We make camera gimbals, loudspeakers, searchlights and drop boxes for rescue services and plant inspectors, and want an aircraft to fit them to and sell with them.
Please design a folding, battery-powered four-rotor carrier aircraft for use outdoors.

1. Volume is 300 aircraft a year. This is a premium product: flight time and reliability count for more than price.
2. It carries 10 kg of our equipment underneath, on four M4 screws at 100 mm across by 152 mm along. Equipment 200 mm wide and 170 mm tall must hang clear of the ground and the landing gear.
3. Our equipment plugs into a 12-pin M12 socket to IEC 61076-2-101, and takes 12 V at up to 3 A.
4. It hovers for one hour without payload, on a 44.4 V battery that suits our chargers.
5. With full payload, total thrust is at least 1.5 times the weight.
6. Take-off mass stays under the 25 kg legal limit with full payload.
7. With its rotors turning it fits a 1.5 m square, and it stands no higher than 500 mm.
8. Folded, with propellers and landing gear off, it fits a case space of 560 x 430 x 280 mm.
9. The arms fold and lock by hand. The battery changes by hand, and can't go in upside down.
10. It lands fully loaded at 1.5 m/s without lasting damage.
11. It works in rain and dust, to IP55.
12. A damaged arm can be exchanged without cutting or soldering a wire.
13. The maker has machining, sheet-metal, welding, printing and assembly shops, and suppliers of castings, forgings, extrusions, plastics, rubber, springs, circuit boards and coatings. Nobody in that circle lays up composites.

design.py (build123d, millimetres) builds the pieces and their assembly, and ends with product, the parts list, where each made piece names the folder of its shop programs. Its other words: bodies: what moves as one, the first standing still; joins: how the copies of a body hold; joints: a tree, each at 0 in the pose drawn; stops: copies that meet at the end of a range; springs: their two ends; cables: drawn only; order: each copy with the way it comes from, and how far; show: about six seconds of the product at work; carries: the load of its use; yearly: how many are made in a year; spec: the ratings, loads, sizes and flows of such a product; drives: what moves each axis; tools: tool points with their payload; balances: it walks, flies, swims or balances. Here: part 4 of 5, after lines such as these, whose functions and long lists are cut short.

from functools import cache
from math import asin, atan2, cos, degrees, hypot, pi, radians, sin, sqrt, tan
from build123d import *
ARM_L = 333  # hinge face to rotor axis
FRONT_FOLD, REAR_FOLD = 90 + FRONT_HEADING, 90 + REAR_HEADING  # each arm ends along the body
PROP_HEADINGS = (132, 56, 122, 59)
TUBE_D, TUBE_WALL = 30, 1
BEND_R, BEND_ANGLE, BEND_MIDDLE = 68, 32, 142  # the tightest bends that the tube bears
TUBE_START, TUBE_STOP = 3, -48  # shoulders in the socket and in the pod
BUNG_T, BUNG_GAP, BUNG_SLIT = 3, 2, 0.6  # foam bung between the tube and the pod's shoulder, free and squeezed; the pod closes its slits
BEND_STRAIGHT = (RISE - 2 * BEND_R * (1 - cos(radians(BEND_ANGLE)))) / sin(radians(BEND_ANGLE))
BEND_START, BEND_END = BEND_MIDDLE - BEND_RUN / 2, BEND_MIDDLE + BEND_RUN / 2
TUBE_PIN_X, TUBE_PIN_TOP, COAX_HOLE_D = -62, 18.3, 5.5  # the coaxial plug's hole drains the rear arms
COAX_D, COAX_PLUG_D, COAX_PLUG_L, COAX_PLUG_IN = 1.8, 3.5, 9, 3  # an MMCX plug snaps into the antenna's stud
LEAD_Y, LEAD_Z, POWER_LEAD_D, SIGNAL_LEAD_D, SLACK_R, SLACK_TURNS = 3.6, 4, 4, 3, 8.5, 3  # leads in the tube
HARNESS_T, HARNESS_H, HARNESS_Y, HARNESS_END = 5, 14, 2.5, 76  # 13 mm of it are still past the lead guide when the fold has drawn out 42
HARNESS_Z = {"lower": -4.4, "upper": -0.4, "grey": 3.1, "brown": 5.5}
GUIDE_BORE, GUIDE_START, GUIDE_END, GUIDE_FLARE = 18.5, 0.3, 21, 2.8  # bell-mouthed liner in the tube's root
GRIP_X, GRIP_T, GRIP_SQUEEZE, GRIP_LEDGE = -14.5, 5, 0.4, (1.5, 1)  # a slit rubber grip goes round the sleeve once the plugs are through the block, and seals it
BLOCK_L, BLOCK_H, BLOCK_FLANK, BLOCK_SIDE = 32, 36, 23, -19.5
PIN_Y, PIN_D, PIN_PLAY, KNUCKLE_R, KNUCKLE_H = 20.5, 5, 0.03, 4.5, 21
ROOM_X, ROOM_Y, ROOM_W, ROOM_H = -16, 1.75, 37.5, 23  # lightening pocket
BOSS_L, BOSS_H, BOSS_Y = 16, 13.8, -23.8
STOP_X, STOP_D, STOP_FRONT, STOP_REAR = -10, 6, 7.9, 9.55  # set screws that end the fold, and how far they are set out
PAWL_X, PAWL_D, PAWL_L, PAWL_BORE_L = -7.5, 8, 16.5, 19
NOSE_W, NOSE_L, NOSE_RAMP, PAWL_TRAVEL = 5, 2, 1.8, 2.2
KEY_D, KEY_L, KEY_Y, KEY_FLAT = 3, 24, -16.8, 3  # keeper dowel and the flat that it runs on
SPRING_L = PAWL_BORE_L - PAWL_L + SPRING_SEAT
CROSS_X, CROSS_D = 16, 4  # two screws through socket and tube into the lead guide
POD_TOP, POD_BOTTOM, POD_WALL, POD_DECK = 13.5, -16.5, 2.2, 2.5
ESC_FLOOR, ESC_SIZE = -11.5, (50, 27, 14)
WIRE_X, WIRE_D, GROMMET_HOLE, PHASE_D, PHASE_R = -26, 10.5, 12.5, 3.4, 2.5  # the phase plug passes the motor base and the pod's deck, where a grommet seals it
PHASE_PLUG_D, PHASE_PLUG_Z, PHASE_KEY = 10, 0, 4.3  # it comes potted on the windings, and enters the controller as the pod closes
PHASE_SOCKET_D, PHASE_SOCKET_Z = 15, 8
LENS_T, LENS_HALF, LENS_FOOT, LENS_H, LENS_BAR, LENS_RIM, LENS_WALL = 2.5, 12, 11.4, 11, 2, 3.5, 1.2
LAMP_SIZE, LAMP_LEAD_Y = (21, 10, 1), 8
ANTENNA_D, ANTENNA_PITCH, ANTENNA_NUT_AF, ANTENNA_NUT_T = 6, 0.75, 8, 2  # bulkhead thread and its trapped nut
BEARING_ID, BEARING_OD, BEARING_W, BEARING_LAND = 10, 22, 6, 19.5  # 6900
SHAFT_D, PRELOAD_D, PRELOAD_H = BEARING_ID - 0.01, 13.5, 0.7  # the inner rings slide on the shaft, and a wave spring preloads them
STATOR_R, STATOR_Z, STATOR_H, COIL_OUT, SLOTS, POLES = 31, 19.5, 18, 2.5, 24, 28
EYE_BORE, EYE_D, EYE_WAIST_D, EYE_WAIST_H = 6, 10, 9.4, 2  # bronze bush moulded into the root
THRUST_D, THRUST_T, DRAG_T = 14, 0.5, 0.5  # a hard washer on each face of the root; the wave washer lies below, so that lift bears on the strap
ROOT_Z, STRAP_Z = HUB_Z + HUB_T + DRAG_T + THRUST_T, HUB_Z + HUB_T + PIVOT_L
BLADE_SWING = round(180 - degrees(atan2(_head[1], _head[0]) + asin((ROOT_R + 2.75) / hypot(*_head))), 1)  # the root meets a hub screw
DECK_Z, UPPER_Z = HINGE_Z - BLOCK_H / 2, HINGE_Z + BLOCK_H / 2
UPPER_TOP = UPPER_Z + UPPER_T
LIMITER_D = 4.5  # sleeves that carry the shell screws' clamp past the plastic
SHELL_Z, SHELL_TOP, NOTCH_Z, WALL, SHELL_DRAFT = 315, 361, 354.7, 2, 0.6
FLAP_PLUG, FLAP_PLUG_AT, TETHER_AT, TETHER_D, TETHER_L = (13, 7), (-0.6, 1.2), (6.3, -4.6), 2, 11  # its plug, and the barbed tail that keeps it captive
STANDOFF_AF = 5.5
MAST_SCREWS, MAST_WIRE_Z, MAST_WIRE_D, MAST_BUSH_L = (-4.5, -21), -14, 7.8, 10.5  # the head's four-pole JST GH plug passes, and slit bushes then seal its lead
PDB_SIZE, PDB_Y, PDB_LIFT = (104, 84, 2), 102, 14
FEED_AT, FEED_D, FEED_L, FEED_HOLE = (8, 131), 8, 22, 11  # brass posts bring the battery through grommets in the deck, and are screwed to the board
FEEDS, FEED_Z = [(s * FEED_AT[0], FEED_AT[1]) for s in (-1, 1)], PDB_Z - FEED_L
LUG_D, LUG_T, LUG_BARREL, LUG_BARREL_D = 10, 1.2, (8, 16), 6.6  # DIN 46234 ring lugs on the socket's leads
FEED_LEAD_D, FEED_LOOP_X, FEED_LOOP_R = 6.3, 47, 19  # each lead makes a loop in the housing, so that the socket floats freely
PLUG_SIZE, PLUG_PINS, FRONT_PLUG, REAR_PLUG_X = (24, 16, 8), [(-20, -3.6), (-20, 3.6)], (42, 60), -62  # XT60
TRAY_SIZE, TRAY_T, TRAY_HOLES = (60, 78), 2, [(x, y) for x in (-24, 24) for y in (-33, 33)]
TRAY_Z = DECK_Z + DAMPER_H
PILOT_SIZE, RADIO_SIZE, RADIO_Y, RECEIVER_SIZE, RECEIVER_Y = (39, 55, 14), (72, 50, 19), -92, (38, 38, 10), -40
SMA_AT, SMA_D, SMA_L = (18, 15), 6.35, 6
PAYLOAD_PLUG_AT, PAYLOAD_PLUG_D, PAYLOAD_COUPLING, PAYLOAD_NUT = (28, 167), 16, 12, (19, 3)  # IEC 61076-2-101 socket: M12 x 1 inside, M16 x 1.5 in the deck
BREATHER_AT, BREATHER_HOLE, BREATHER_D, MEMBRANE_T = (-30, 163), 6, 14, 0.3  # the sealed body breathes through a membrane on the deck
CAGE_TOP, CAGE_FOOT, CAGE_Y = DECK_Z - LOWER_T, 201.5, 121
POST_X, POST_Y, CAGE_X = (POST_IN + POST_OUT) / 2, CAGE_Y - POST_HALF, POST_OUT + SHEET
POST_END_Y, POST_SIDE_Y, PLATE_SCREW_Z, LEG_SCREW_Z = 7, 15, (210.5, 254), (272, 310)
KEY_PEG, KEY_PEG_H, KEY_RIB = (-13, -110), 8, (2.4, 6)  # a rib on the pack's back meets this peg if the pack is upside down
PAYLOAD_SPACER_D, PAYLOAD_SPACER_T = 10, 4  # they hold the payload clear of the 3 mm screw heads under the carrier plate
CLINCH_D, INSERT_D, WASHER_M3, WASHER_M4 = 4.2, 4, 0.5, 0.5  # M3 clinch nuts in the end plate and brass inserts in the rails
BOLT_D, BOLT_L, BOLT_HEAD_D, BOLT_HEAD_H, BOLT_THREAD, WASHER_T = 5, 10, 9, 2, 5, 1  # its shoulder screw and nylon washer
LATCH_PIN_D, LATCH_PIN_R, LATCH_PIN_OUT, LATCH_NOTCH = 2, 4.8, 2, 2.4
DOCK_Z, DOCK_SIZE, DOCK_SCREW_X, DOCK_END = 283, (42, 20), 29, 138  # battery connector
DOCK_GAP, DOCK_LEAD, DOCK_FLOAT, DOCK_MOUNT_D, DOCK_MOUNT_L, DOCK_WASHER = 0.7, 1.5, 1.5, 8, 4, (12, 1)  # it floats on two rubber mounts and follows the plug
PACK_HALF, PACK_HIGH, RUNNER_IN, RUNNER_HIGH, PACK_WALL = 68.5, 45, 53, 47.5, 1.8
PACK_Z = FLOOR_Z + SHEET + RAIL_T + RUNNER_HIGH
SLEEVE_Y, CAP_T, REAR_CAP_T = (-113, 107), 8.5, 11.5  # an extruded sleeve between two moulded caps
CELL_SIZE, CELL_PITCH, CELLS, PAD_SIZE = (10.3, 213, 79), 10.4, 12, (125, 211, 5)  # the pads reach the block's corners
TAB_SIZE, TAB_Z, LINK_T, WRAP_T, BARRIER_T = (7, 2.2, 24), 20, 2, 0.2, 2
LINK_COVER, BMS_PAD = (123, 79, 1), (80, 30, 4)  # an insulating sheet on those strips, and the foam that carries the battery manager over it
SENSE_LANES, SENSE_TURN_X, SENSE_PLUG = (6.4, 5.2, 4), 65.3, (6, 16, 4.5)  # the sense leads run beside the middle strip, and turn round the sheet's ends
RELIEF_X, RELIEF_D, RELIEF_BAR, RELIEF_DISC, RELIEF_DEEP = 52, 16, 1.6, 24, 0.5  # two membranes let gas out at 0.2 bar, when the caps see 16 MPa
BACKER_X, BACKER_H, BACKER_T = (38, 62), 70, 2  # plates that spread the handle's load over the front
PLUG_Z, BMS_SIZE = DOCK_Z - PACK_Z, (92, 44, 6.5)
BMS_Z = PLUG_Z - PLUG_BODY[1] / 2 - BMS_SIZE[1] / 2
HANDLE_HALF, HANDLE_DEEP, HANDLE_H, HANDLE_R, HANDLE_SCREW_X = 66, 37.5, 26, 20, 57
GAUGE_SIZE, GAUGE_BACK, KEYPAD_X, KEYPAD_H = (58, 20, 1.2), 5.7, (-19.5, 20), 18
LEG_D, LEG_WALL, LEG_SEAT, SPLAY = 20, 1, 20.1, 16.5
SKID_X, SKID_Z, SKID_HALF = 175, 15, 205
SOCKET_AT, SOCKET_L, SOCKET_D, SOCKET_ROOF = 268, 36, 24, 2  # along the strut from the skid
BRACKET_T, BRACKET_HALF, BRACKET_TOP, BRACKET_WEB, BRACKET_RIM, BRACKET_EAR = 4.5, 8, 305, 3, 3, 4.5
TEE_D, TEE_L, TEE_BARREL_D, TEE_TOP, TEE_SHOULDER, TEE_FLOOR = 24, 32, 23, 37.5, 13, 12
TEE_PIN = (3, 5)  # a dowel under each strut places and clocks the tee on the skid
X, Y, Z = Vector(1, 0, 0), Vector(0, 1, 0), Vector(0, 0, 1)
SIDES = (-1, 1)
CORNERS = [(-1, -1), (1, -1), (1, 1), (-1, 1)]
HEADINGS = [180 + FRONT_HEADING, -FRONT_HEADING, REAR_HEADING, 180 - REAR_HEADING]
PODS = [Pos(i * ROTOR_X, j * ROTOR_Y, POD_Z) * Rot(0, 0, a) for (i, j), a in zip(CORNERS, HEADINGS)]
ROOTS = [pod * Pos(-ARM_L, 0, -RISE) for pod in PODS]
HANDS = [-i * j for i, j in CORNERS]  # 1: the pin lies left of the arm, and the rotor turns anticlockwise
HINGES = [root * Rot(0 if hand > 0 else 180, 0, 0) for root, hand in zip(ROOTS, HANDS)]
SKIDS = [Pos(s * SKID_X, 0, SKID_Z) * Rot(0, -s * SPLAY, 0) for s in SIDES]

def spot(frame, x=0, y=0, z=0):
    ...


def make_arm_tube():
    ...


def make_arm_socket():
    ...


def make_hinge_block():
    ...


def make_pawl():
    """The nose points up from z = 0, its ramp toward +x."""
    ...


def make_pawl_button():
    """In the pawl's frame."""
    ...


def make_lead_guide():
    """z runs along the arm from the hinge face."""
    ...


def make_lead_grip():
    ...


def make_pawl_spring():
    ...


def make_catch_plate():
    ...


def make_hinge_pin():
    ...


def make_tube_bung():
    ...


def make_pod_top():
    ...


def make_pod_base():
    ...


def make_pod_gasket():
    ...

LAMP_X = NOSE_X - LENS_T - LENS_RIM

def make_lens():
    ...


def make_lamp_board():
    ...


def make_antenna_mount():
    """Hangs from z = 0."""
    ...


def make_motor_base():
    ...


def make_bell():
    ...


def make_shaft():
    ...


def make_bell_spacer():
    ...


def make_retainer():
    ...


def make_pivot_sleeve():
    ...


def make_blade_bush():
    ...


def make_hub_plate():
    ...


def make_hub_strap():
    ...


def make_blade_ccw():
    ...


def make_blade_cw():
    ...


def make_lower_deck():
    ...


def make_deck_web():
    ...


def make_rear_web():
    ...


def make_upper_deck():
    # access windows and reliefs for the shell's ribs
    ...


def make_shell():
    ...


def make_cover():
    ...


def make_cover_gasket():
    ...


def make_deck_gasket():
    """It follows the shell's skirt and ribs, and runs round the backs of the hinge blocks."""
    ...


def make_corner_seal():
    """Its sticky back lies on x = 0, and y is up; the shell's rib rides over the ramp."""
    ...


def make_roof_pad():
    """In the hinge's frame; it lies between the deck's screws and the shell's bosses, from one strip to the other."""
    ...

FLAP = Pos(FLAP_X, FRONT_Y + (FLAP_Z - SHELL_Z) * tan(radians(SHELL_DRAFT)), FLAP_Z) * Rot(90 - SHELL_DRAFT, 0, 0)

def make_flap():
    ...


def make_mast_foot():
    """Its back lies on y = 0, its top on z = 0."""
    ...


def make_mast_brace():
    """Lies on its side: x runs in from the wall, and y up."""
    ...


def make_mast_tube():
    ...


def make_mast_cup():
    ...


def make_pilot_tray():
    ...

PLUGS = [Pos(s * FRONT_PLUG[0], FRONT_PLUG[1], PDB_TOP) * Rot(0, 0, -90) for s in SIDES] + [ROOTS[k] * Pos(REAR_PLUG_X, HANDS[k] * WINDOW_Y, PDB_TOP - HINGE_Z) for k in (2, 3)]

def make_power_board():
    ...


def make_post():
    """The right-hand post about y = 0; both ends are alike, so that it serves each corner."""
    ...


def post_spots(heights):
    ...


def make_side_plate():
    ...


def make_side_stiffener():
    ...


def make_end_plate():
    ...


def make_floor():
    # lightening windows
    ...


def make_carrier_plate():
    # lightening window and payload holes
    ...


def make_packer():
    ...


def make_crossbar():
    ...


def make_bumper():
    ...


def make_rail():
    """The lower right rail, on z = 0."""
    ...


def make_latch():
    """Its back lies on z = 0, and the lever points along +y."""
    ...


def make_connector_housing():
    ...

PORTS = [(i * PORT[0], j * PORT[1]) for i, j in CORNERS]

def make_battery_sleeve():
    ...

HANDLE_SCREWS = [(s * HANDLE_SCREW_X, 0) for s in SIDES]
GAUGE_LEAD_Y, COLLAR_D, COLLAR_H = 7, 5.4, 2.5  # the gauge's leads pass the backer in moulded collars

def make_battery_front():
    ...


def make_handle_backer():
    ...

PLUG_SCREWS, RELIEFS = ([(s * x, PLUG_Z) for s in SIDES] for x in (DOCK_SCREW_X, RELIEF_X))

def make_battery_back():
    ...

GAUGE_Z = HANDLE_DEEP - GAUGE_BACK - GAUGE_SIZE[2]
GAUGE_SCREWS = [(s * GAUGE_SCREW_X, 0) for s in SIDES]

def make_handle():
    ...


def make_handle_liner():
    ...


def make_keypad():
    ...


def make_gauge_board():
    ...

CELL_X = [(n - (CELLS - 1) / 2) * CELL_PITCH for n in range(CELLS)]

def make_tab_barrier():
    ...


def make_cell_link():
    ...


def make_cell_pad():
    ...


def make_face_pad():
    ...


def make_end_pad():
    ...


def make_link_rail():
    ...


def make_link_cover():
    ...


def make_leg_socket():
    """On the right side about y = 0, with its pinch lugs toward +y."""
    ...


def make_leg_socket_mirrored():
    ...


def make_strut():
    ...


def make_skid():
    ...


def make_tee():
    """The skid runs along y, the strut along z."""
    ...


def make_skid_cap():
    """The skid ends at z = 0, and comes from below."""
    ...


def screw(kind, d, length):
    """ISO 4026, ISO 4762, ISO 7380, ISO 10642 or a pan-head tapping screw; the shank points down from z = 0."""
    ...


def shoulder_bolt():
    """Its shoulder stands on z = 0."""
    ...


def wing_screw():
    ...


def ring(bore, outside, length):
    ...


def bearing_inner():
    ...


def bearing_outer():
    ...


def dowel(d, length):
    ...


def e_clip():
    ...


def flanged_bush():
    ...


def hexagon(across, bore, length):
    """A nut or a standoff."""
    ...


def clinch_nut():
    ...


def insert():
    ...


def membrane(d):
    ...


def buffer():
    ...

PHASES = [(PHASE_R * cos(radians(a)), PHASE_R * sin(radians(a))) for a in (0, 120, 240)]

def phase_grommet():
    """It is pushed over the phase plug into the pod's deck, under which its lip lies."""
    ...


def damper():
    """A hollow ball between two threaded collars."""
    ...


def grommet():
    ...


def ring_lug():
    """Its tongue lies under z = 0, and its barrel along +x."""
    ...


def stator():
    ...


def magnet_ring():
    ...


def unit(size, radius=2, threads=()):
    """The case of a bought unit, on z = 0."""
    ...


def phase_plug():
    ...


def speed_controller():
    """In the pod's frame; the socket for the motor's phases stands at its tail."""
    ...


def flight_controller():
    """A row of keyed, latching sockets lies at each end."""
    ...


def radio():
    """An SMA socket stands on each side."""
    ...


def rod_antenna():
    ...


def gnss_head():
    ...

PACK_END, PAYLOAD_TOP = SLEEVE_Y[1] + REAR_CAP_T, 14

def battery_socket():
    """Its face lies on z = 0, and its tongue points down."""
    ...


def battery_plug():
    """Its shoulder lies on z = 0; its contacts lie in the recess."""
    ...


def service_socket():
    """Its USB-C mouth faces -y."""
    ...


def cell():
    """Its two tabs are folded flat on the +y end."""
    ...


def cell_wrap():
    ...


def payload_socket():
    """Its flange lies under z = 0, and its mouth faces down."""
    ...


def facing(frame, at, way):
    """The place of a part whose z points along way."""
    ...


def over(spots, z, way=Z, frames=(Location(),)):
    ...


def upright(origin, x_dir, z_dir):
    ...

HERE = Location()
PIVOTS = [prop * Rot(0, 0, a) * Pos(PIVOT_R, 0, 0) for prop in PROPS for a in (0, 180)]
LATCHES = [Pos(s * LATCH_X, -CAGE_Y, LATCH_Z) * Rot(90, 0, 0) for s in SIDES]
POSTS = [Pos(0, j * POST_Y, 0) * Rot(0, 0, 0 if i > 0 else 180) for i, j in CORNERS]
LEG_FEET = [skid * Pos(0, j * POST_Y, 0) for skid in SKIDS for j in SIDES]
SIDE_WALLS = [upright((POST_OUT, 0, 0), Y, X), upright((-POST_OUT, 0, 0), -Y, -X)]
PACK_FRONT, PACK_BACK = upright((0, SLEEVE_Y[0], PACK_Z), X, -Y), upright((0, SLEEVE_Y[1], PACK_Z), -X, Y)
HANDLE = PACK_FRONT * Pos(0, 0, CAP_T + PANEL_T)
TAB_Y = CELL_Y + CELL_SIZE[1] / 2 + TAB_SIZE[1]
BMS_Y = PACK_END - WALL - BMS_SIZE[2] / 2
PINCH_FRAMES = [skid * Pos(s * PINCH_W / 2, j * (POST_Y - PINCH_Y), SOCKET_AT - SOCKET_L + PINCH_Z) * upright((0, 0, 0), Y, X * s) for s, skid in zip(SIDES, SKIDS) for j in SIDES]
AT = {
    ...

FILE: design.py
    "Manager pad": [PACK_BACK * Pos(0, BMS_Z, 0)],
    "Battery manager": [PACK_BACK * Pos(0, BMS_Z, REAR_CAP_T - WALL - BMS_SIZE[2])],
    "Sense plug": [PACK_BACK * Pos(s * (BMS_SIZE[0] + SENSE_PLUG[0]) / 2, 0, BMS_Y - SLEEVE_Y[1] - SENSE_PLUG[2] / 2) for s in SIDES],
    "Battery plug": [PACK_BACK * Pos(0, PLUG_Z, REAR_CAP_T - WALL)],
    "Plug screw": over(PLUG_SCREWS, REAR_CAP_T - WALL, frames=[PACK_BACK]),
    "Relief membrane": over(RELIEFS, REAR_CAP_T - RELIEF_DEEP, frames=[PACK_BACK]),
    "Battery front": [PACK_FRONT],
    "Battery back": [PACK_BACK],
    "Battery screw": over(PORTS, 3, frames=(PACK_FRONT, PACK_BACK)),
    "Battery handle": [HANDLE],
    "Handle liner": [HANDLE],
    "Handle backer": [HANDLE * Rot(0, 0, a) * Pos(0, 0, -WALL - BACKER_T) for a in (0, 180)],
    "Handle screw": over(HANDLE_SCREWS, -WALL - BACKER_T, -Z, [HANDLE]),
    "Keypad": [HANDLE * Pos(0, 0, HANDLE_DEEP - WALL)],
    "Gauge board": [HANDLE * Pos(0, 0, GAUGE_Z)],
    "Gauge screw": over(GAUGE_SCREWS, HANDLE_DEEP - 1.9, frames=[HANDLE]),
    "Leg socket A": [POSTS[1], POSTS[3]],
    "Leg socket B": [POSTS[0], POSTS[2]],
    "Leg screw": [facing(HERE, (s * (CAGE_X + BRACKET_T), y, z), X * s) for s in SIDES for y, z in post_spots(LEG_SCREW_Z)],
    "Wing screw": PINCH_FRAMES,
    "Strut": [p * Pos(0, 0, TEE_FLOOR) for p in LEG_FEET],
    "Skid tee": LEG_FEET,
    "Skid": [skid * upright((0, -SKID_HALF, 0), Z, Y) for skid in SKIDS],
    "Tee pin": [p * Pos(0, 0, LEG_D / 2 - LEG_WALL - 1) for p in LEG_FEET],
    "Skid cap": [facing(skid, (0, j * SKID_HALF, 0), Y * j) for skid in SKIDS for j in SIDES],
}

# Every screw in a metal thread is set with medium threadlocker, but for the wing screws
SCREWS = {
    "Stop screw": ("ISO4026", STOP_D, 16), "Catch screw": ("ISO7380", 3, 5), "Cross screw": ("ISO7380", CROSS_D, 8),
    "Clamp screw": ("ISO4762", 3, 12), "Pod screw": ("ISO4762", 3, 10), "Tube screw": ("ISO4026", 3, 5), "Mount screw": ("ISO7380", 3, 6),
    "Motor screw": ("ISO4762", 4, 8), "Retainer screw": ("ISO7380", 4, 8), "Hub screw": ("ISO4762", 3, 10), "Blade bolt": ("ISO7380", 4, 16), "Block screw": ("ISO4762", 3, 8),
    "Inner block screw": ("ISO7380", 3, 8), "Upper deck screw": ("ISO7380", 3, 8), "Standoff screw": ("ISO4762", 3, 8), "Shell screw": ("ISO7380", 3, 16),
    "Cover screw": ("ISO7380", 3, 6), "Web screw": ("ISO7380", 3, 8), "Stiffener screw": ("ISO10642", 2, 5), "Flush screw": ("ISO10642", 2, 5),
    "Mast screw": ("ISO7380", 3, 12), "Board screw": ("ISO7380", 3, 8), "Tray screw": ("ISO7380", 3, 6), "Unit screw": ("ISO7380", 3, 6),
    "Post screw": ("ISO4762", 3, 8), "Side screw": ("ISO4762", 3, 8), "End screw": ("ISO7380", 3, 8), "Bumper screw": ("ISO7380", 3, 12),
    "Socket screw": ("ISO7380", 3, 8), "Housing screw": ("ISO7380", 3, 10), "Housing chin screw": ("ISO7380", 3, 6), "Upper rail screw": ("ISO7380", 3, 6),
    "Lower rail screw": ("ISO4762", 3, 12), "Carrier screw": ("ISO7380", 3, 8), "Crossbar screw": ("ISO7380", 3, 6), "Battery screw": ("TAPPING", 2.2, 13),
    "Handle screw": ("TAPPING", 2.9, 13), "Gauge screw": ("TAPPING", 2.2, 9.5), "Leg screw": ("ISO7380", 3, 14), "Lug screw": ("ISO7380", 4, 8), "Feed screw": ("ISO7380", 4, 10),
    "Plug screw": ("ISO7380", 3, 6),
}


def placed(name, shape=None):
    return [at * (shape if shape else screw(*SCREWS[name])) for at in AT[name]]


if __name__ == "__main__":
    assembly = Compound(children=[
        *placed("Lower deck", make_lower_deck()),  # Lower deck
        *placed("Upper deck", make_upper_deck()),  # Upper deck
        *placed("Hinge block", make_hinge_block()),  # Hinge block
        *placed("Pawl", make_pawl()),  # Pawl
        *placed("Pawl spring", make_pawl_spring()),  # Pawl spring
        *placed("Pawl keeper", dowel(KEY_D, KEY_L)),  # Pawl keeper
        *placed("Pawl button", make_pawl_button()),  # Pawl button
        *placed("Lead grip", make_lead_grip()),  # Lead grip
        *placed("Hinge pin", make_hinge_pin()),  # Hinge pin
        *placed("Pin clip", e_clip()),  # Pin clip
        *placed("Hinge bush", flanged_bush()),  # Hinge bush
        *placed("Stop screw"),  # Stop screw
        *placed("Arm socket", make_arm_socket()),  # Arm socket
        *placed("Catch plate", make_catch_plate()),  # Catch plate
        *placed("Catch screw"),  # Catch screw
        *placed("Lead guide", make_lead_guide()),  # Lead guide
        *placed("Cross screw"),  # Cross screw
        *placed("Arm tube", make_arm_tube()),  # Arm tube
        *placed("Pod base", make_pod_base()),  # Pod base
        *placed("Pod top", make_pod_top()),  # Pod top
        *placed("Pod gasket", make_pod_gasket()),  # Pod gasket
        *placed("Tube bung", make_tube_bung()),  # Tube bung
        *placed("Phase grommet", phase_grommet()),  # Phase grommet
        *placed("Coax bush", ring(COAX_PLUG_D - 0.2, COAX_HOLE_D + 0.3, -POD_BOTTOM - TUBE_D / 2 + TUBE_WALL)),  # Coax bush
        *placed("Coax plug", ring(COAX_D, COAX_PLUG_D, COAX_PLUG_L)),  # Coax plug
        *placed("Clamp screw"),  # Clamp screw
        *placed("Pod screw"),  # Pod screw
        *placed("Tube screw"),  # Tube screw
        *placed("Speed controller", speed_controller()),  # Speed controller
        *placed("Phase plug", phase_plug()),  # Phase plug

        *placed("Green lens", make_lens()),  # Green lens
        *placed("Red lens", make_lens()),  # Red lens
        *placed("Lamp board", make_lamp_board()),  # Lamp board
        *placed("Antenna mount", make_antenna_mount()),  # Antenna mount
        *placed("Mount screw"),  # Mount screw
        *placed("Rod antenna", rod_antenna()),  # Rod antenna
        *placed("Antenna nut", hexagon(ANTENNA_NUT_AF, ANTENNA_D, ANTENNA_NUT_T)),  # Antenna nut
        *placed("Motor base", make_motor_base()),  # Motor base
        *placed("Motor screw"),  # Motor screw
        *placed("Stator", stator()),  # Stator
        *placed("Bearing outer ring", bearing_outer()),  # Bearing outer ring
        *placed("Bearing inner ring", bearing_inner()),  # Bearing inner ring
        *placed("Shaft", make_shaft()),  # Shaft
        *placed("Bell", make_bell()),  # Bell
        *placed("Magnet ring", magnet_ring()),  # Magnet ring
        *placed("Bell spacer", make_bell_spacer()),  # Bell spacer
        *placed("Bearing spring", ring(BEARING_ID + 0.1, PRELOAD_D, PRELOAD_H)),  # Bearing spring
        *placed("Retainer", make_retainer()),  # Retainer
        *placed("Retainer screw"),  # Retainer screw
        *placed("Hub plate", make_hub_plate()),  # Hub plate
        *placed("Hub screw"),  # Hub screw
        *placed("Hub strap", make_hub_strap()),  # Hub strap
        *placed("Pivot sleeve", make_pivot_sleeve()),  # Pivot sleeve
        *placed("Blade bolt"),  # Blade bolt
        *placed("Blade wave washer", ring(6.4, 12, DRAG_T)),  # Blade wave washer
        *placed("Blade washer", ring(EYE_BORE + 0.1, THRUST_D, THRUST_T)),  # Blade washer
        *placed("Blade bush", make_blade_bush()),  # Blade bush
        *placed("Blade CW", make_blade_cw()),  # Blade CW
        *placed("Blade CCW", make_blade_ccw()),  # Blade CCW
        *placed("Block screw"),  # Block screw
        *placed("Inner block screw"),  # Inner block screw
        *placed("Upper deck screw"),  # Upper deck screw
        *placed("Deck standoff", hexagon(STANDOFF_AF, 3, BLOCK_H)),  # Deck standoff
        *placed("Deck web", make_deck_web()),  # Deck web
        *placed("Rear web", make_rear_web()),  # Rear web
        *placed("Web screw"),  # Web screw
        *placed("Standoff screw"),  # Standoff screw
        *placed("Deck gasket", make_deck_gasket()),  # Deck gasket
        *placed("Corner seal", make_corner_seal()),  # Corner seal
        *placed("Roof pad", make_roof_pad()),  # Roof pad
        *placed("Breather", membrane(BREATHER_D)),  # Breather
        *placed("Shell", make_shell()),  # Shell
        *placed("Shell sleeve", ring(3.2, LIMITER_D, SHELL_TOP - UPPER_TOP)),  # Shell sleeve
        *placed("Shell screw"),  # Shell screw
        *placed("Cover", make_cover()),  # Cover
        *placed("Cover gasket", make_cover_gasket()),  # Cover gasket
        *placed("Cover insert", insert()),  # Cover insert
        *placed("Cover screw"),  # Cover screw
        *placed("Service flap", make_flap()),  # Service flap
        *placed("Service socket", service_socket()),  # Service socket
        *placed("Mast foot", make_mast_foot()),  # Mast foot
        *placed("Mast brace", make_mast_brace()),  # Mast brace
        *placed("Mast bush", ring(2.3, MAST_WIRE_D + 0.4, MAST_BUSH_L)),  # Mast bush
        *placed("Mast screw"),  # Mast screw
        *placed("Mast tube", make_mast_tube()),  # Mast tube
        *placed("Mast cup", make_mast_cup()),  # Mast cup
        *placed("Satellite head", gnss_head()),  # Satellite head
        *placed("Second receiver", unit(RECEIVER_SIZE, 3)),  # Second receiver
        *placed("Power board", make_power_board()),  # Power board
        *placed("Board spacer", hexagon(STANDOFF_AF, 3, PDB_LIFT)),  # Board spacer
        *placed("Board screw"),  # Board screw
        *placed("Arm plug", unit(PLUG_SIZE, 1)),  # Arm plug
        *placed("Damper", damper()),  # Damper
        *placed("Controller tray", make_pilot_tray()),  # Controller tray
        *placed("Tray screw"),  # Tray screw
        *placed("Flight controller", flight_controller()),  # Flight controller
        *placed("Radio", radio()),  # Radio
        *placed("Unit screw"),  # Unit screw
        *placed("Grommet", grommet()),  # Grommet
        *placed("Feed post", ring(4, FEED_D, FEED_L)),  # Feed post
        *placed("Feed lug", ring_lug()),  # Feed lug
        *placed("Lug screw"),  # Lug screw
        *placed("Feed washer", ring(4.3, FEED_D, WASHER_M4)),  # Feed washer
        *placed("Feed screw"),  # Feed screw
        *placed("Payload socket", payload_socket()),  # Payload socket
        *placed("Payload socket nut", hexagon(PAYLOAD_NUT[0], PAYLOAD_PLUG_D, PAYLOAD_NUT[1])),  # Payload socket nut
        *placed("Cage post", make_post()),  # Cage post
        *placed("Post screw"),  # Post screw
        *placed("Side plate", make_side_plate()),  # Side plate
        *placed("Side stiffener", make_side_stiffener()),  # Side stiffener
        *placed("Stiffener screw"),  # Stiffener screw
        *placed("Flush screw"),  # Flush screw
        *placed("Side screw"),  # Side screw
        *placed("End plate", make_end_plate()),  # End plate
        *placed("End screw"),  # End screw
        *placed("Bumper", make_bumper()),  # Bumper
        *placed("Clinch nut", clinch_nut()),  # Clinch nut
        *placed("Bumper washer", ring(3.2, 7, WASHER_M3)),  # Bumper washer
        *placed("Bumper screw"),  # Bumper screw
        *placed("Battery socket", battery_socket()),  # Battery socket
        *placed("Socket mount", ring(3.1, DOCK_MOUNT_D + 0.4, DOCK_MOUNT_L)),  # Socket mount
        *placed("Socket washer", ring(3.2, *DOCK_WASHER)),  # Socket washer
        *placed("Pack buffer", buffer()),  # Pack buffer
        *placed("Socket screw"),  # Socket screw
        *placed("Connector housing", make_connector_housing()),  # Connector housing
        *placed("Housing screw"),  # Housing screw
        *placed("Housing chin screw"),  # Housing chin screw
        *placed("Cage floor", make_floor()),  # Cage floor
        *placed("Key peg", ring(3, CLINCH_D, KEY_PEG_H)),  # Key peg
        *placed("Battery rail", make_rail()),  # Battery rail
        *placed("Rail insert", insert()),  # Rail insert
        *placed("Upper rail screw"),  # Upper rail screw
        *placed("Lower rail screw"),  # Lower rail screw
        *placed("Carrier plate", make_carrier_plate()),  # Carrier plate
        *placed("Carrier screw"),  # Carrier screw
        *placed("Packer", make_packer()),  # Packer
        *placed("Payload crossbar", make_crossbar()),  # Payload crossbar
        *placed("Crossbar screw"),  # Crossbar screw
        *placed("Payload spacer", ring(4.3, PAYLOAD_SPACER_D, PAYLOAD_SPACER_T)),  # Payload spacer
        *placed("Battery latch", make_latch()),  # Battery latch
        *placed("Latch bolt", shoulder_bolt()),  # Latch bolt
        *placed("Latch washer", ring(5.3, 10, WASHER_T)),  # Latch washer
        *placed("Latch wave washer", ring(5.3, 10, 0.5)),  # Latch wave washer
        *placed("Latch stop pin", dowel(LATCH_PIN_D, 8)),  # Latch stop pin
        *placed("Battery sleeve", make_battery_sleeve()),  # Battery sleeve
        *placed("Cell", cell()),  # Cell
        *placed("Tab barrier", make_tab_barrier()),  # Tab barrier
        *placed("Cell link", make_cell_link()),  # Cell link
        *placed("Cell wrap", cell_wrap()),  # Cell wrap
        *placed("Cell pad", make_cell_pad()),  # Cell pad
        *placed("Face pad", make_face_pad()),  # Face pad
        *placed("End pad", make_end_pad()),  # End pad
        *placed("Link rail", make_link_rail()),  # Link rail
        *placed("Gauge bush", ring(2, 3.6, WALL + COLLAR_H)),  # Gauge bush
        *placed("Link cover", make_link_cover()),  # Link cover
        *placed("Manager pad", unit(BMS_PAD, 1)),  # Manager pad
        *placed("Battery manager", unit(BMS_SIZE, 2)),  # Battery manager
        *placed("Sense plug", unit(SENSE_PLUG, 0.5)),  # Sense plug
        *placed("Battery plug", battery_plug()),  # Battery plug
        *placed("Plug screw"),  # Plug screw
        *placed("Relief membrane", membrane(RELIEF_DISC)),  # Relief membrane
        *placed("Battery front", make_battery_front()),  # Battery front
        *placed("Battery back", make_battery_back()),  # Battery back
        *placed("Battery screw"),  # Battery screw
        *placed("Battery handle", make_handle()),  # Battery handle
        *placed("Handle liner", make_handle_liner()),  # Handle liner
        *placed("Handle backer", make_handle_backer()),  # Handle backer
        *placed("Handle screw"),  # Handle screw
        *placed("Keypad", make_keypad()),  # Keypad
        *placed("Gauge board", make_gauge_board()),  # Gauge board
        *placed("Gauge screw"),  # Gauge screw
        *placed("Leg socket A", make_leg_socket()),  # Leg socket A
        *placed("Leg socket B", make_leg_socket_mirrored()),  # Leg socket B
        *placed("Leg screw"),  # Leg screw
        *placed("Wing screw", wing_screw()),  # Wing screw
        *placed("Strut", make_strut()),  # Strut
        *placed("Skid tee", make_tee()),  # Skid tee
        *placed("Tee pin", dowel(*TEE_PIN)),  # Tee pin
        *placed("Skid", make_skid()),  # Skid
        *placed("Skid cap", make_skid_cap()),  # Skid cap
    ])


# Bodies, joints and order of assembly

def copies(name, k=None, of=4):
    """All copies of a piece, or the share of the k-th of several like groups."""
    count = len(AT[name]) if k is None else len(AT[name]) // of
    return [f"{name}-{(k or 0) * count + n + 1}" for n in range(count)]


def share(names, k=None, of=4):
    return [copy for name in names for copy in copies(name, k, of)]


def one(name, k=0):
    return f"{name}-{k + 1}"


def xyz(vector):
    return [round(v, 5) for v in vector]


def heading(frame, way):
    return spot(frame, *way) - spot(frame)


def put(names, way, travel):
    return [{"put": names, "from": xyz(way), "travel": travel}]


def each(names, travel, way=Z):
    """Steps that bring each copy in along its own axis; those that come the same way share a step."""
    steps = {}
    for copy in names:
        piece, _, n = copy.rpartition("-")
        steps.setdefault(tuple(round(v, 4) + 0 for v in heading(AT[piece][int(n) - 1], way)), []).append(copy)
    return [{"put": group, "from": list(direction), "travel": travel} for direction, group in steps.items()]


def screwed(name, k=None, of=4):
    return each(copies(name, k, of), SCREWS[name][2] + 1)


def group(name, first, *steps):
    return [{"group": name, "steps": [{"put": [first]}] + [step for some in steps for step in some]}]


def blade(n):
    return one("Blade CCW" if HANDS[n // 2] > 0 else "Blade CW", 2 * (n // 4) + n % 2)


def lens(k):
    return one("Green lens" if k < 2 else "Red lens", k % 2)


ARMS = ["front left", "front right", "rear right", "rear left"]
LEGS = ["left", "right"]
LEG_SOCKETS = ["Leg socket B-1", "Leg socket A-2", "Leg socket A-1", "Leg socket B-2"]  # in the order of the struts
bodies, joints, stops, joins, springs, drives, arm_steps, prop_steps = {"frame": []}, [], [], [], [], [], [], []

for k, arm in enumerate(ARMS):
    pod, hinge, hand, front = PODS[k], HINGES[k], HANDS[k], k < 2
    along, fold = heading(pod, X), FRONT_FOLD if front else REAR_FOLD
    outer, inner = copies("Bearing outer ring", k), copies("Bearing inner ring", k)
    aerial = share(["Coax bush", "Coax plug", "Antenna mount", "Antenna nut", "Mount screw", "Rod antenna"], k, 2) if front else []
    bodies[f"{arm} pawl"] = share(["Pawl", "Pawl button"], k)
    bodies[f"{arm} arm"] = share(["Arm socket", "Hinge bush", "Catch plate", "Catch screw", "Lead guide", "Cross screw", "Arm tube", "Tube bung", "Pod base", "Pod gasket", "Pod top",
                                  "Clamp screw", "Pod screw", "Tube screw", "Speed controller", "Lamp board", "Motor base", "Motor screw", "Phase grommet", "Phase plug",
                                  "Stator"], k) + outer + [lens(k)] + aerial
    bodies[f"{arm} rotor"] = share(["Shaft", "Bell", "Magnet ring", "Bell spacer", "Bearing spring", "Retainer", "Retainer screw", "Hub plate", "Hub screw", "Hub strap", "Blade bolt",
                                    "Pivot sleeve", "Blade wave washer", "Blade washer"], k) + inner

    # The blades lie along the arm for folding: outward at the front, inward at the rear
    toward = sin(radians(HEADINGS[k] + (0 if front else 180) - PROP_HEADINGS[k]))
    stowed = {f"{arm} blade {n + 1}": (90 if toward > 0 else -90) * (1 - 2 * n) for n in range(2)}
    first = {f"{arm} pawl": PAWL_TRAVEL, **stowed}
    if front:  # the rear arm on its side goes first, and lies inside
        behind = ARMS[3 - k]
        inward = sin(radians(HEADINGS[3 - k] + 180 - PROP_HEADINGS[3 - k]))
        first |= {f"{behind} blade {n + 1}": (90 if inward > 0 else -90) * (1 - 2 * n) for n in range(2)} | {f"{behind} pawl": PAWL_TRAVEL, f"{behind} fold": REAR_FOLD}
    joints += [
        {"name": f"{arm} pawl", "type": "slide", "on": "frame", "moves": f"{arm} pawl", "at": xyz(spot(hinge, PAWL_X, BOSS_Y)), "axis": xyz(heading(hinge, Y)),
         "range": [0, PAWL_TRAVEL]},
        {"name": f"{arm} fold", "type": "hinge", "on": "frame", "moves": f"{arm} arm", "at": xyz(spot(hinge, 0, PIN_Y)), "axis": [0, 0, hand], "range": [0, fold], "after": first,
         "holds_by": [one("Pawl", k), one("Catch plate", k)]},
        {"name": f"{arm} rotor", "type": "hinge", "on": f"{arm} arm", "moves": f"{arm} rotor", "at": xyz(spot(pod, z=STATOR_Z)), "axis": [0, 0, hand]}]
    stops += [{"joint": f"{arm} pawl", "at": at, "between": [one("Pawl", k), one("Pawl keeper", k)]} for at in (0, PAWL_TRAVEL)]
    stops += [{"joint": f"{arm} fold", "at": 0, "between": [one("Arm socket", k), one("Hinge block", k)]},
              {"joint": f"{arm} fold", "at": fold, "between": [copies("Cross screw", k)[1], one("Stop screw", k)]}]
    for n in range(2):
        name, pivot, heads = f"{arm} blade {n + 1}", 2 * k + n, copies("Hub screw", k)
        bodies[name] = [blade(pivot), one("Blade bush", pivot)]
        joins.append([blade(pivot), one("Blade bush", pivot), "overmould"])
        prop_steps += group(name, one("Blade bush", pivot), put([blade(pivot)], Z, 10))
        joints.append({"name": name, "type": "hinge", "on": f"{arm} rotor", "moves": name, "at": xyz(spot(PIVOTS[pivot], z=ROOT_Z)), "axis": [0, 0, 1],
                       "range": [-BLADE_SWING, BLADE_SWING],
                       "holds_by": [one("Blade washer", 2 * pivot), blade(pivot)]})
        stops += [{"joint": name, "at": BLADE_SWING, "between": [blade(pivot), heads[2 * n]]}, {"joint": name, "at": -BLADE_SWING, "between": [blade(pivot), heads[3 - 2 * n]]}]
    springs.append({"copy": one("Pawl spring", k), "from": ["frame", xyz(spot(hinge, PAWL_X, BOSS_Y + PAWL_BORE_L))],
                    "to": [f"{arm} pawl", xyz(spot(hinge, PAWL_X, BOSS_Y + PAWL_BORE_L - SPRING_L))]})
    drives.append({"joint": f"{arm} rotor", "by": [one("Stator", k), one("Magnet ring", k)], "rated": 1.6, "peak": 3, "speed": 36000, "brake": False})  # 150 rpm/V: 25 A and 47 A

    joins += [[one("Pawl keeper", k), one("Hinge block", k), "press"], [one("Arm tube", k), one("Arm socket", k), "glue"],
              [one("Speed controller", k), one("Pod base", k), "glue"], [lens(k), one("Pod base", k), "glue"], [one("Pod gasket", k), one("Pod base", k), "glue"],
              [one("Lamp board", k), lens(k), "glue"],
              [one("Stator", k), one("Motor base", k), "glue"], [one("Magnet ring", k), one("Bell", k), "glue"], [one("Shaft", k), one("Bell", k), "press"]]
    joins += [[one("Phase grommet", k), one("Pod top", k), "press"]] + [[bush, one("Pod base", k), "press"] for bush in aerial[:1]]
    joins += [[plug, aerial[0], "press"] for plug in aerial[1:2]]
    joins += [[one("Retainer screw", k), one("Shaft", k), "glue"]] + [[bolt, one("Hub plate", k), "glue"] for bolt in copies("Blade bolt", k)]  # threadlocker
    joins += [[bush, one("Arm socket", k), "press"] for bush in copies("Hinge bush", k)]
    joins += [[c, one("Motor base", k), "press"] for c in outer]  # with retaining compound
    joins += [[one("Bell spacer", k), one("Shaft", k), "glue"], [one("Pawl button", k), one("Pawl", k), "glue"], [one("Lead guide", k), one("Arm tube", k), "glue"],
              [one("Lead grip", k), one("Hinge block", k), "press"], [one("Phase plug", k), one("Stator", k), "glue"]]

    arm_steps += group(f"{arm} windings", one("Stator", k), put(copies("Phase plug", k), -Z, 5))
    arm_steps += group(f"{arm} stator", one("Motor base", k), put([outer[0], inner[0]], -Z, 8), put([outer[1], inner[1]], Z, 8), put([f"@{arm} windings"], Z, 42))
    arm_steps += group(f"{arm} bell", one("Bell", k), put(copies("Shaft", k), Z, 40), put(copies("Magnet ring", k), -Z, 30), put(copies("Bell spacer", k), -Z, 35))
    arm_steps += group(f"{arm} motor", one("Pod top", k), put([f"@{arm} stator"], Z, 20), screwed("Motor screw", k), put(copies("Phase grommet", k), -Z, 15),
                       put(copies("Bearing spring", k), Z, 5), put([f"@{arm} bell"], Z, 32),
                       each(copies("Retainer", k), 15), screwed("Retainer screw", k))
    arm_steps += group(f"{arm} lamp", lens(k), put(copies("Lamp board", k), -along, 5))
    if front:
        arm_steps += group(f"{arm} antenna", one("Antenna mount", k), put([one("Antenna nut", k)], Z, 5), put([one("Rod antenna", k)], -Z, 8))
    arm_steps += group(f"{arm} arm", one("Pod base", k), put(copies("Speed controller", k), Z, 15), put([f"@{arm} lamp"], Z, 15), put(copies("Pod gasket", k), Z, 5),
                       put(copies("Tube bung", k), Z, 20),
                       put(copies("Arm tube", k), Z, 20), put([f"@{arm} motor"], Z, 20), screwed("Tube screw", k), screwed("Pod screw", k), screwed("Clamp screw", k),
                       put(aerial[:1], -Z, 5) + put(aerial[1:2], -Z, 10) + put([f"@{arm} antenna"], -Z, 5) + screwed("Mount screw", k, 2) if front else [],
                       put(copies("Lead guide", k), -along, 20), put(copies("Arm socket", k), -along, 32), screwed("Cross screw", k), each(copies("Hinge bush", k), 15))
    # The arm's plugs go through the block first; the grip is then put round their sleeve, and pressed home
    arm_steps += put(copies("Lead grip", k), along, 20) + put([f"@{arm} arm"], along, 30) + put(copies("Hinge pin", k), Z, 42) + each(copies("Pin clip", k), 10, -X)
    arm_steps += each(copies("Catch plate", k), 7) + screwed("Catch screw", k)

    washers = copies("Blade washer", k)
    prop_steps += put(copies("Hub plate", k), Z, 5) + screwed("Hub screw", k) + put(copies("Pivot sleeve", k), Z, 5) + put(copies("Blade wave washer", k), Z, 11)
    prop_steps += put(washers[::2], Z, 11) + put([f"@{arm} blade 1"], Z, 11) + put([f"@{arm} blade 2"], Z, 11)
    prop_steps += put(washers[1::2], Z, 5) + put(copies("Hub strap", k), Z, 5) + screwed("Blade bolt", k)

leg_steps = []
for k, (side, s) in enumerate(zip(LEGS, SIDES)):
    down, (tees, struts, caps, pins) = heading(SKIDS[k], -Z), (copies(name, k, 2) for name in ("Skid tee", "Strut", "Skid cap", "Tee pin"))
    bodies[f"{side} leg"] = tees + struts + caps + pins + [one("Skid", k)]
    bodies[f"{side} latch"] = [one("Battery latch", k)]
    joints += [{"name": f"{side} leg", "type": "slide", "on": "frame", "moves": f"{side} leg", "at": xyz(spot(SKIDS[k], z=SOCKET_AT)), "axis": xyz(down), "range": [0, SOCKET_L + 6],
                "comes_out": True, "lifted": True, "holds_by": [LEG_SOCKETS[2 * k], struts[0]]},
               {"name": f"{side} latch", "type": "hinge", "on": "frame", "moves": f"{side} latch", "at": xyz(spot(LATCHES[k])), "axis": [0, -s, 0], "range": [0, 90],
                "holds_by": [one("Latch washer", k), one("Battery latch", k)]}]
    stops += [{"joint": f"{side} leg", "at": 0, "between": [struts[0], LEG_SOCKETS[2 * k]]}]
    stops += [{"joint": f"{side} latch", "at": at, "between": [one("Battery latch", k), one("Latch stop pin", k)]} for at in (0, 90)]
    joins += [[tee, other, "glue"] for tee, strut in zip(tees, struts) for other in (strut, one("Skid", k))] + [[cap, one("Skid", k), "press"] for cap in caps]
    joins += [[pin, tee, "glue"] for pin, tee in zip(pins, tees)]
    joins += [[one("Latch stop pin", k), one("Cage post", k), "glue"]]  # m6 in H7, with retaining compound
    leg_steps += group(f"{side} leg", one("Skid", k), put(tees[:1], -Y, 125), put(tees[1:], Y, 125), put(pins, -down, 32), put(struts, -down, 30), each(caps, 25))
    leg_steps += put([f"@{side} leg"], down, 40)

bodies["service flap"] = ["Service flap-1"]
joints.append({"name": "service flap", "type": "slide", "on": "frame", "moves": "service flap", "at": xyz(spot(FLAP)), "axis": xyz(heading(FLAP, Z)), "range": [0, TETHER_L - WALL],
               "holds_by": ["Service flap-1", "Shell-1"]})
stops += [{"joint": "service flap", "at": at, "between": ["Service flap-1", "Shell-1"]} for at in (0, TETHER_L - WALL)]

cells, links = copies("Cell"), copies("Cell link")
bodies["battery"] = share(["Battery sleeve", "Cell", "Tab barrier", "Cell link", "Cell wrap", "Cell pad", "Face pad", "End pad", "Link rail", "Battery manager", "Battery plug",
                           "Battery front", "Battery back", "Battery screw", "Battery handle", "Handle liner", "Gauge bush", "Link cover", "Manager pad", "Sense plug", "Plug screw", "Relief membrane",
                           "Handle backer", "Handle screw", "Keypad", "Gauge board", "Gauge screw"])
joints.append({"name": "battery", "type": "slide", "on": "frame", "moves": "battery", "at": [0, 0, PACK_Z], "axis": [0, -1, 0], "range": [0, 270], "comes_out": True})
stops.append({"joint": "battery", "at": 0, "between": ["Battery back-1", "Pack buffer-1"]})
joins += [[c, "Cell wrap-1", "glue"] for c in cells] + [[pad, "Cell wrap-1", "glue"] for pad in share(["Cell pad", "Face pad"])]
joins += [[link, c, "weld"] for n, link in enumerate(links) for c in cells[n:n + 2]]  # by laser, through the link
joins += [[rail, other, "glue"] for rail in copies("Link rail") for other in ("Tab barrier-1", "Link cover-1")] + [["End pad-1", "Battery front-1", "glue"]]
joins += [["Manager pad-1", other, "glue"] for other in ("Link cover-1", "Battery manager-1")] + [[plug, "Battery manager-1", "solder"] for plug in copies("Sense plug")]
joins += [[disc, "Battery back-1", "glue"] for disc in copies("Relief membrane")]
joins += [[bush, "Battery front-1", "press"] for bush in copies("Gauge bush")] + [["Battery handle-1", other, "glue"] for other in ("Handle liner-1", "Battery front-1")]  # sealant
joins += [[mount, "Battery socket-1", "press"] for mount in copies("Socket mount")] + [[c, "End plate-1", "glue"] for c in copies("Pack buffer")]
joins += [[c, "Shell-1", "press"] for c in copies("Cover insert")] + [["Key peg-1", "Cage floor-1", "press"]]  # melted in, and self-clinching
joins += [["Battery plug-1", "Battery manager-1", "solder"], ["Battery plug-1", "Battery back-1", "glue"], ["Mast tube-1", "Mast foot-1", "glue"], ["Mast cup-1", "Mast tube-1", "glue"],
          ["Service socket-1", "Lower deck-1", "glue"], ["Cover gasket-1", "Shell-1", "glue"], ["Mast bush-1", "Mast foot-1", "press"], ["Mast bush-2", "Mast cup-1", "press"]]
joins += [[cap, "Battery sleeve-1", "glue"] for cap in ("Battery front-1", "Battery back-1")]  # a bead of sealant
joins += [["Satellite head-1", "Mast cup-1", "glue"], ["Second receiver-1", "Upper deck-1", "glue"], ["Flight controller-1", "Controller tray-1", "glue"]]  # foam tape
joins += [[c, rail, "press"] for n, rail in enumerate(copies("Battery rail")) for c in copies("Rail insert", n)]  # melted in
joins += [[nut, "End plate-1", "press"] for nut in copies("Clinch nut")]
joins += [[c, "Carrier plate-1", "glue"] for c in copies("Payload spacer")]
joins += [[c, "Lower deck-1", "glue"] for c in share(["Deck gasket", "Breather"])] + [[pad, "Upper deck-1", "glue"] for pad in copies("Roof pad")]
joins += [[seal, one("Hinge block", k), "glue"] for k in range(4) for seal in copies("Corner seal", k)]
joins += [[plug, "Power board-1", "solder"] for plug in copies("Arm plug")] + [[c, "Lower deck-1", "snap"] for c in copies("Grommet")]

rails = copies("Battery rail")
order = [{"put": ["Lower deck-1"]}] + put(["Payload socket-1"], -Z, 16) + put(["Payload socket nut-1"], Z, 14)
for n, rail in enumerate(rails):
    order += group(f"rail {n + 1}", rail, each(copies("Rail insert", n), 6))
for k, arm in enumerate(ARMS):
    out = heading(HINGES[k], -Y)
    order += group(f"{arm} hinge", one("Hinge block", k), put(copies("Pawl spring", k), out, 22), put(copies("Pawl", k), out, 16),
                   each(copies("Pawl keeper", k), 26), put(copies("Pawl button", k), out, 6)) + put([f"@{arm} hinge"], Z, 5)
order += screwed("Block screw") + screwed("Inner block screw") + put(share(["Deck gasket", "Breather"]), Z, 40)
order += put(share(["Deck standoff", "Deck web", "Rear web", "Board spacer", "Damper", "Radio", "Service socket"]), Z, 5)
order += screwed("Standoff screw") + screwed("Web screw") + screwed("Unit screw")
order += put(["@rail 3"], -Z, 5) + put(["@rail 4"], -Z, 5) + screwed("Upper rail screw") + put(copies("Cage post"), -Z, 5) + screwed("Post screw")
order += group("end wall", "End plate-1", each(copies("Clinch nut"), 4), put(copies("Pack buffer"), -Y, 4))
order += [{"put": ["@end wall"], "path": [[0, 3, 0], [0, 0, -120]]}] + screwed("End screw") + put(copies("Grommet"), Z, 5)
order += group("power board", "Power board-1", put(copies("Arm plug"), Z, 5)) + put(["@power board"], Z, 35) + screwed("Board screw")
order += put(["Controller tray-1"], Z, 30) + screwed("Tray screw") + put(["Flight controller-1"], Z, 30)
for k in range(2):  # the socket hangs on its leads while their posts go up through the deck
    order += group(f"feed {k + 1}", one("Feed post", k), put([one("Feed lug", k)], -Z, 5), screwed("Lug screw", k, 2)) + put([f"@feed {k + 1}"], -Z, 20)
order += put(copies("Feed washer"), Z, 5) + screwed("Feed screw")
order += group("battery socket", "Battery socket-1", each(copies("Socket mount"), 6)) + put(["@battery socket"], Y, 16) + each(copies("Socket washer"), 3) + screwed("Socket screw")
order += [{"put": ["Connector housing-1"], "path": [[0, 2, 0], [0, 0, -1.5], [0, 18, 0], [0, 0, -70]]}] + screwed("Housing chin screw") + screwed("Housing screw")
order += put(copies("Bumper"), Y, 5) + each(copies("Bumper washer"), 3) + screwed("Bumper screw")
order += group("floor", "Cage floor-1", put(["Key peg-1"], -Z, 9))
order += put(["@floor"], -Y, 250) + put(["@rail 1"], -Y, 250) + put(["@rail 2"], -Y, 250) + put(share(["Packer", "Payload crossbar"]), -Z, 8) + put(["Carrier plate-1"], -Z, 5)
order += screwed("Carrier screw") + screwed("Lower rail screw") + screwed("Crossbar screw") + put(copies("Payload spacer"), -Z, 5)
for k, wall in enumerate(SIDE_WALLS):
    out = heading(wall, Z)
    order += group(f"side wall {k + 1}", one("Side plate", k), put([one("Side stiffener", k)], -out, 5), screwed("Stiffener screw", k, 2)) + put([f"@side wall {k + 1}"], out, 5)
order += screwed("Flush screw") + screwed("Side screw") + each(share(["Leg socket A", "Leg socket B"]), 5, X) + screwed("Leg screw") + each(copies("Wing screw"), 18)
order += each(copies("Latch stop pin"), 8) + each(copies("Battery latch"), 5) + each(copies("Latch washer"), 3) + each(copies("Latch wave washer"), 3) + each(copies("Latch bolt"), 16)
order += put(["Upper deck-1"], Z, 5) + screwed("Upper deck screw") + put(["Second receiver-1"], Z, 5) + arm_steps
order += put(copies("Corner seal"), Z, 40) + put(copies("Roof pad"), Z, 6)
order += group("shell", "Shell-1", put(copies("Cover insert"), Z, 6), put(["Cover gasket-1"], Z, 5), each(["Service flap-1"], 15), each(["Mast foot-1"], 5, Y),
               each(["Mast tube-1"], 15), each(["Mast brace-1"], 5, X), screwed("Mast screw"), each(["Mast bush-1"], 16), each(["Mast cup-1"], 15), each(["Mast bush-2"], 16),
               each(["Satellite head-1"], 5))
order += put(["@shell"], Z, 60) + put(copies("Shell sleeve"), Z, 8) + screwed("Shell screw") + screwed("Stop screw") + put(["Cover-1"], Z, 5) + screwed("Cover screw")
order += leg_steps + prop_steps
order += group("manager", "Battery manager-1", put(["Battery plug-1"], Z, 5), put(copies("Sense plug"), Y, 8))
order += group("cells", cells[0], *[put([c], X, 5) for c in cells[1:]], put(["Tab barrier-1"], Y, 5), put(links, Y, 5), [{"put": ["Cell wrap-1"], "in_place": "wound"}],
               each(share(["Cell pad", "Face pad"]), 5), put(copies("Link rail"), Y, 5), put(["Link cover-1"], Y, 5), put(["Manager pad-1"], Y, 5), put(["@manager"], Y, 5))
order += group("handle", "Battery handle-1", put(["Keypad-1"], Y, 40), put(["Gauge board-1"], Y, 35), put(["Handle liner-1"], Y, 35), screwed("Gauge screw"))
order += group("battery front", "Battery front-1", put(copies("Gauge bush"), -Y, 6), put(["@handle"], -Y, 5), put(copies("Handle backer"), Y, 14), screwed("Handle screw"),
               put(["End pad-1"], Y, 14))
# The cell block is wired on the bench, and pressed into the sleeve through a funnel, which squeezes its pads
order += group("battery", "Battery sleeve-1", put(["@cells"], Y, 225), put(["@battery front"], -Y, 8), put(["Battery back-1"], Y, 15), screwed("Battery screw"),
               screwed("Plug screw"), put(copies("Relief membrane"), Y, 3))
order += put(["@battery"], -Y, 270)


# Cables

def at_point(body, frame, at, way):
    return [body, xyz(spot(frame, *at)), xyz(heading(frame, Vector(way).normalized()))]


def lead(d, colour, *points):
    return {"d": d, "finish": f"{colour} rubber", "through": list(points)}


BEND_ARC = BEND_R * radians(BEND_ANGLE)


def in_tube(s):
    """The frame on the arm tube's axis, s along it from the hinge face."""
    first, second = (min(max(s - start, 0), BEND_ARC) for start in (BEND_START, BEND_START + BEND_ARC + BEND_STRAIGHT))
    bend = lambda arc, up: Pos(0, 0, up * BEND_R) * Rot(0, -up * degrees(arc / BEND_R), 0) * Pos(0, 0, -up * BEND_R)
    climb = min(max(s - BEND_START - BEND_ARC, 0), BEND_STRAIGHT)
    return Pos(min(s, BEND_START), 0, 0) * bend(first, 1) * Pos(climb, 0, 0) * bend(second, -1) * Pos(max(s - BEND_START - first - climb - second, 0), 0, 0)


def across_fold(k, z=0):
    """The run of the flat sleeve, from behind the grip in the hinge block to its end in the tube."""
    body, root, y = f"{ARMS[k]} arm", ROOTS[k], HANDS[k] * HARNESS_Y
    return [at_point("frame", root, (x, y, z), X) for x in (ROOM_X - 4, GRIP_X + GRIP_T)] + [at_point(body, root, (x, y, z), X) for x in (GUIDE_START + GUIDE_FLARE, HARNESS_END)]

def through_arm(k, lane, y, z):
    """From inside the hinge block, through the lead guide and the tube; y counts toward the pin.
    Past the sleeve the leads lie in a loose twist with 55 mm of slack, of which the fold draws out 42."""
    body, root, hand = f"{ARMS[k]} arm", ROOTS[k], HANDS[k]
    points = across_fold(k, HARNESS_Z[lane])
    start, end, steps = HARNESS_END + 18, ARM_L + TUBE_PIN_X - 12, 4 * SLACK_TURNS
    for n in range(1, steps):
        r = SLACK_R if 1 < n < steps - 1 else SLACK_R - 1.5
        angle, twist = atan2(z, y) + n * pi / 2, pi / 2 * steps * r / (end - start)
        points.append(at_point(body, root * in_tube(start + (end - start) * n / steps), (0, hand * r * cos(angle), r * sin(angle)), (1, -hand * twist * sin(angle), twist * cos(angle))))
    return points


SENSE_X = BMS_SIZE[0] / 2 + SENSE_PLUG[0]


def round_cover(s, start, y, z, end):
    """Out along the cells' ends on side s, round the edge of the link cover, and back to the battery manager."""
    r = (BMS_Y - y) / 2
    turn = SENSE_TURN_X - r
    points = ((start, y, X * s), (turn, y, X * s), (turn + r, y + r, Y), (turn, BMS_Y, X * -s), (end, BMS_Y, X * -s))
    return [at_point("battery", HERE, (s * u, v, PACK_Z + z), way) for u, v, way in points]


# Supply rails and what they feed:
#   44.4 V, 70 A in loaded hover and 190 A briefly: cells, 30 mm2 flat braids, battery manager (fuse and switch) with the plug soldered on,
#       floating socket, looped 8 AWG leads with ring lugs, two brass posts, power board with its shunt
#   44.4 V, 47 A each at the peak: four XT60 plugs, 12 AWG leads through the arms, 80 A speed controllers, a keyed plug and three phase leads to each stator
#   12 V, 3 A from a converter of its own: payload socket, behind a 4 A fuse, on two 2 A contacts a pole at the board and three 1.5 A contacts a pole at the socket
#   12 V, 1 A from a second converter: radio;  5 V, 3 A from a third, on two 2 A contacts a pole: flight controller, which feeds both satellite receivers and the service socket
#   Payload data: CAN (two pins) from the socket to the flight controller, and Ethernet (four pins) with the video to the radio
#   5 V, 0.1 A from each speed controller: its lamp board;  3.3 V and I2C from the battery manager, in two twin leads: gauge board with the power button
#   Cell voltages: a sense lead from a fusible tag on each series link to one of the battery manager's two keyed plugs
#   Throttle and telemetry: one CAN lead from the flight controller to each speed controller;  coaxial leads from the radio to the two rod antennas
#   The rotors have no brakes or encoders, and stop on the radio's disarm command or when the throttle signal fails
cables = []
PILOT_Z, ESC_END = TRAY_Z + TRAY_T + 10, WIRE_X - PHASE_SOCKET_D / 2 + 1
for k, arm in enumerate(ARMS):
    body, pod, hand, (s, j) = f"{arm} arm", PODS[k], HANDS[k], CORNERS[k]
    cables.append(lead(HARNESS_T, "black", *across_fold(k)))  # flat braided sleeve, on edge
    for y, lane in ((-LEAD_Y, "lower"), (LEAD_Y, "upper")):
        colour = "red" if hand * y > 0 else "black"  # looking outward, plus is the left pole of every plug and speed controller
        start = [at_point("frame", PLUGS[k], (x, hand * y, PLUG_SIZE[2] / 2), X) for x in (0, 75 if k < 2 else 16)]
        end = [at_point(body, pod, (x, hand * y, -LEAD_Z), X) for x in (TUBE_STOP - BUNG_T, ESC_END)]
        cables.append(lead(POWER_LEAD_D, colour, *start, *through_arm(k, lane, y, -LEAD_Z), *end))
    start = at_point("frame", HERE, (s * 13, j * PILOT_SIZE[1] / 2, PILOT_Z), (0, j, 0))
    past = at_point("frame", HERE, (s * 40, -52, PILOT_Z + 2), (s, -0.4, 0)) if k < 2 else at_point("frame", PLUGS[k], (-2, 0, PLUG_SIZE[2] + 2), X)
    through_bung = [at_point(body, pod, (x, 0, LEAD_Z), X) for x in (TUBE_STOP - BUNG_T, TUBE_STOP)]
    cables.append(lead(SIGNAL_LEAD_D, "grey", start, past, *through_arm(k, "grey", -LEAD_Y, LEAD_Z), *through_bung, at_point(body, pod, (ESC_END, 0, 0.5), X)))
    if k < 2:
        start = at_point("frame", HERE, (s * (RADIO_SIZE[0] / 2 + SMA_L), RADIO_Y + SMA_AT[0], DECK_Z + SMA_AT[1]), (s, 0, 0))
        over_leads = at_point("frame", ROOTS[k], (-BLOCK_L - 25, hand * 4, 6), (1, hand * 0.5, 0))
        cables.append(lead(COAX_D, "brown", start, over_leads, *through_arm(k, "brown", LEAD_Y, LEAD_Z), at_point(body, pod, (TUBE_PIN_X - 7, 0, 2), X),
                           at_point(body, pod, (TUBE_PIN_X, 0, -5), -Z), at_point(body, AT["Coax plug"][k], (0, 0, COAX_PLUG_L), -Z)))
    for (dx, dy), colour in zip(PHASES, ("yellow", "blue", "black")):
        cables.append(lead(PHASE_D, colour, at_point(body, pod, (WIRE_X + dx, dy, PHASE_PLUG_Z), Z), at_point(body, pod, (WIRE_X + dx, dy, POD_TOP - POD_DECK), Z),
                           at_point(body, pod, (WIRE_X + dx, dy, STATOR_Z - COIL_OUT), Z)))
    for y, colour in ((-LAMP_LEAD_Y, "red"), (LAMP_LEAD_Y, "black")):
        cables.append(lead(1.2, colour, at_point(body, pod, (WIRE_X + ESC_SIZE[0], y, -LENS_H / 2), X), at_point(body, pod, (LAMP_X - LAMP_SIZE[2], y, -LENS_H / 2), X)))
for s, colour in zip(SIDES, ("red", "black")):
    y, top = FEED_AT[1], FEED_Z - LUG_BARREL_D / 2
    cables.append(lead(FEED_LEAD_D, colour, *(at_point("frame", HERE, (s * x, y, top), X * s) for x in (FEED_AT[0] + LUG_BARREL[1], FEED_LOOP_X)),
                       at_point("frame", HERE, (s * (FEED_LOOP_X + FEED_LOOP_R), y, top - FEED_LOOP_R), -Z), at_point("frame", HERE, (s * FEED_LOOP_X, y - 1, top - 2 * FEED_LOOP_R), X * -s),
                       at_point("frame", HERE, (s * DOCK_SIZE[0] / 2, y + 0.5, DOCK_Z - 6.8), X * -s)))
    cables.append(lead(1.5, colour, *round_cover(s, CELL_X[-1], TAB_Y + 0.75, -TAB_Z, BMS_SIZE[0] / 2)))  # flat braid
    x, z, lane, level = HANDLE_SCREW_X, s * GAUGE_LEAD_Y, PACK_HALF - PACK_WALL - 2, PACK_Z + 1.2 * s  # between the face pads
    cables.append(lead(2, colour, at_point("battery", HERE, (SENSE_X, BMS_Y, level), X), *(at_point("battery", HERE, (lane, y, level), -Y) for y in (TAB_Y, SLEEVE_Y[0] + 3.5)),
                       at_point("battery", HANDLE, (x, z, -WALL - COLLAR_H), Z), at_point("battery", HANDLE, (x - 1, z, 14), Z),
                       at_point("battery", HANDLE, (42, z, GAUGE_Z - 1), -X), at_point("battery", HANDLE, (GAUGE_SIZE[0] / 2, z, GAUGE_Z + 0.5), -X)))
for n, x in enumerate(CELL_X[:-1]):
    x, y, row = x + CELL_PITCH / 2, TAB_Y + LINK_T / 2, (-1) ** n
    s, lane = 1 if x > -1 else -1, min(n, CELLS - 2 - n) // 2
    start = [at_point("battery", HERE, (x, y, PACK_Z + row * SENSE_LANES[0]), X * s)] if lane else []
    cables.append(lead(1, "white", *start, *round_cover(s, abs(x) + CELL_PITCH * bool(lane), y, row * SENSE_LANES[lane], SENSE_X)))
PDB_EDGE, PAYLOAD_PINS = PDB_Y - PDB_SIZE[1] / 2 + 3, Pos(*PAYLOAD_PLUG_AT, CAGE_TOP + PAYLOAD_TOP)
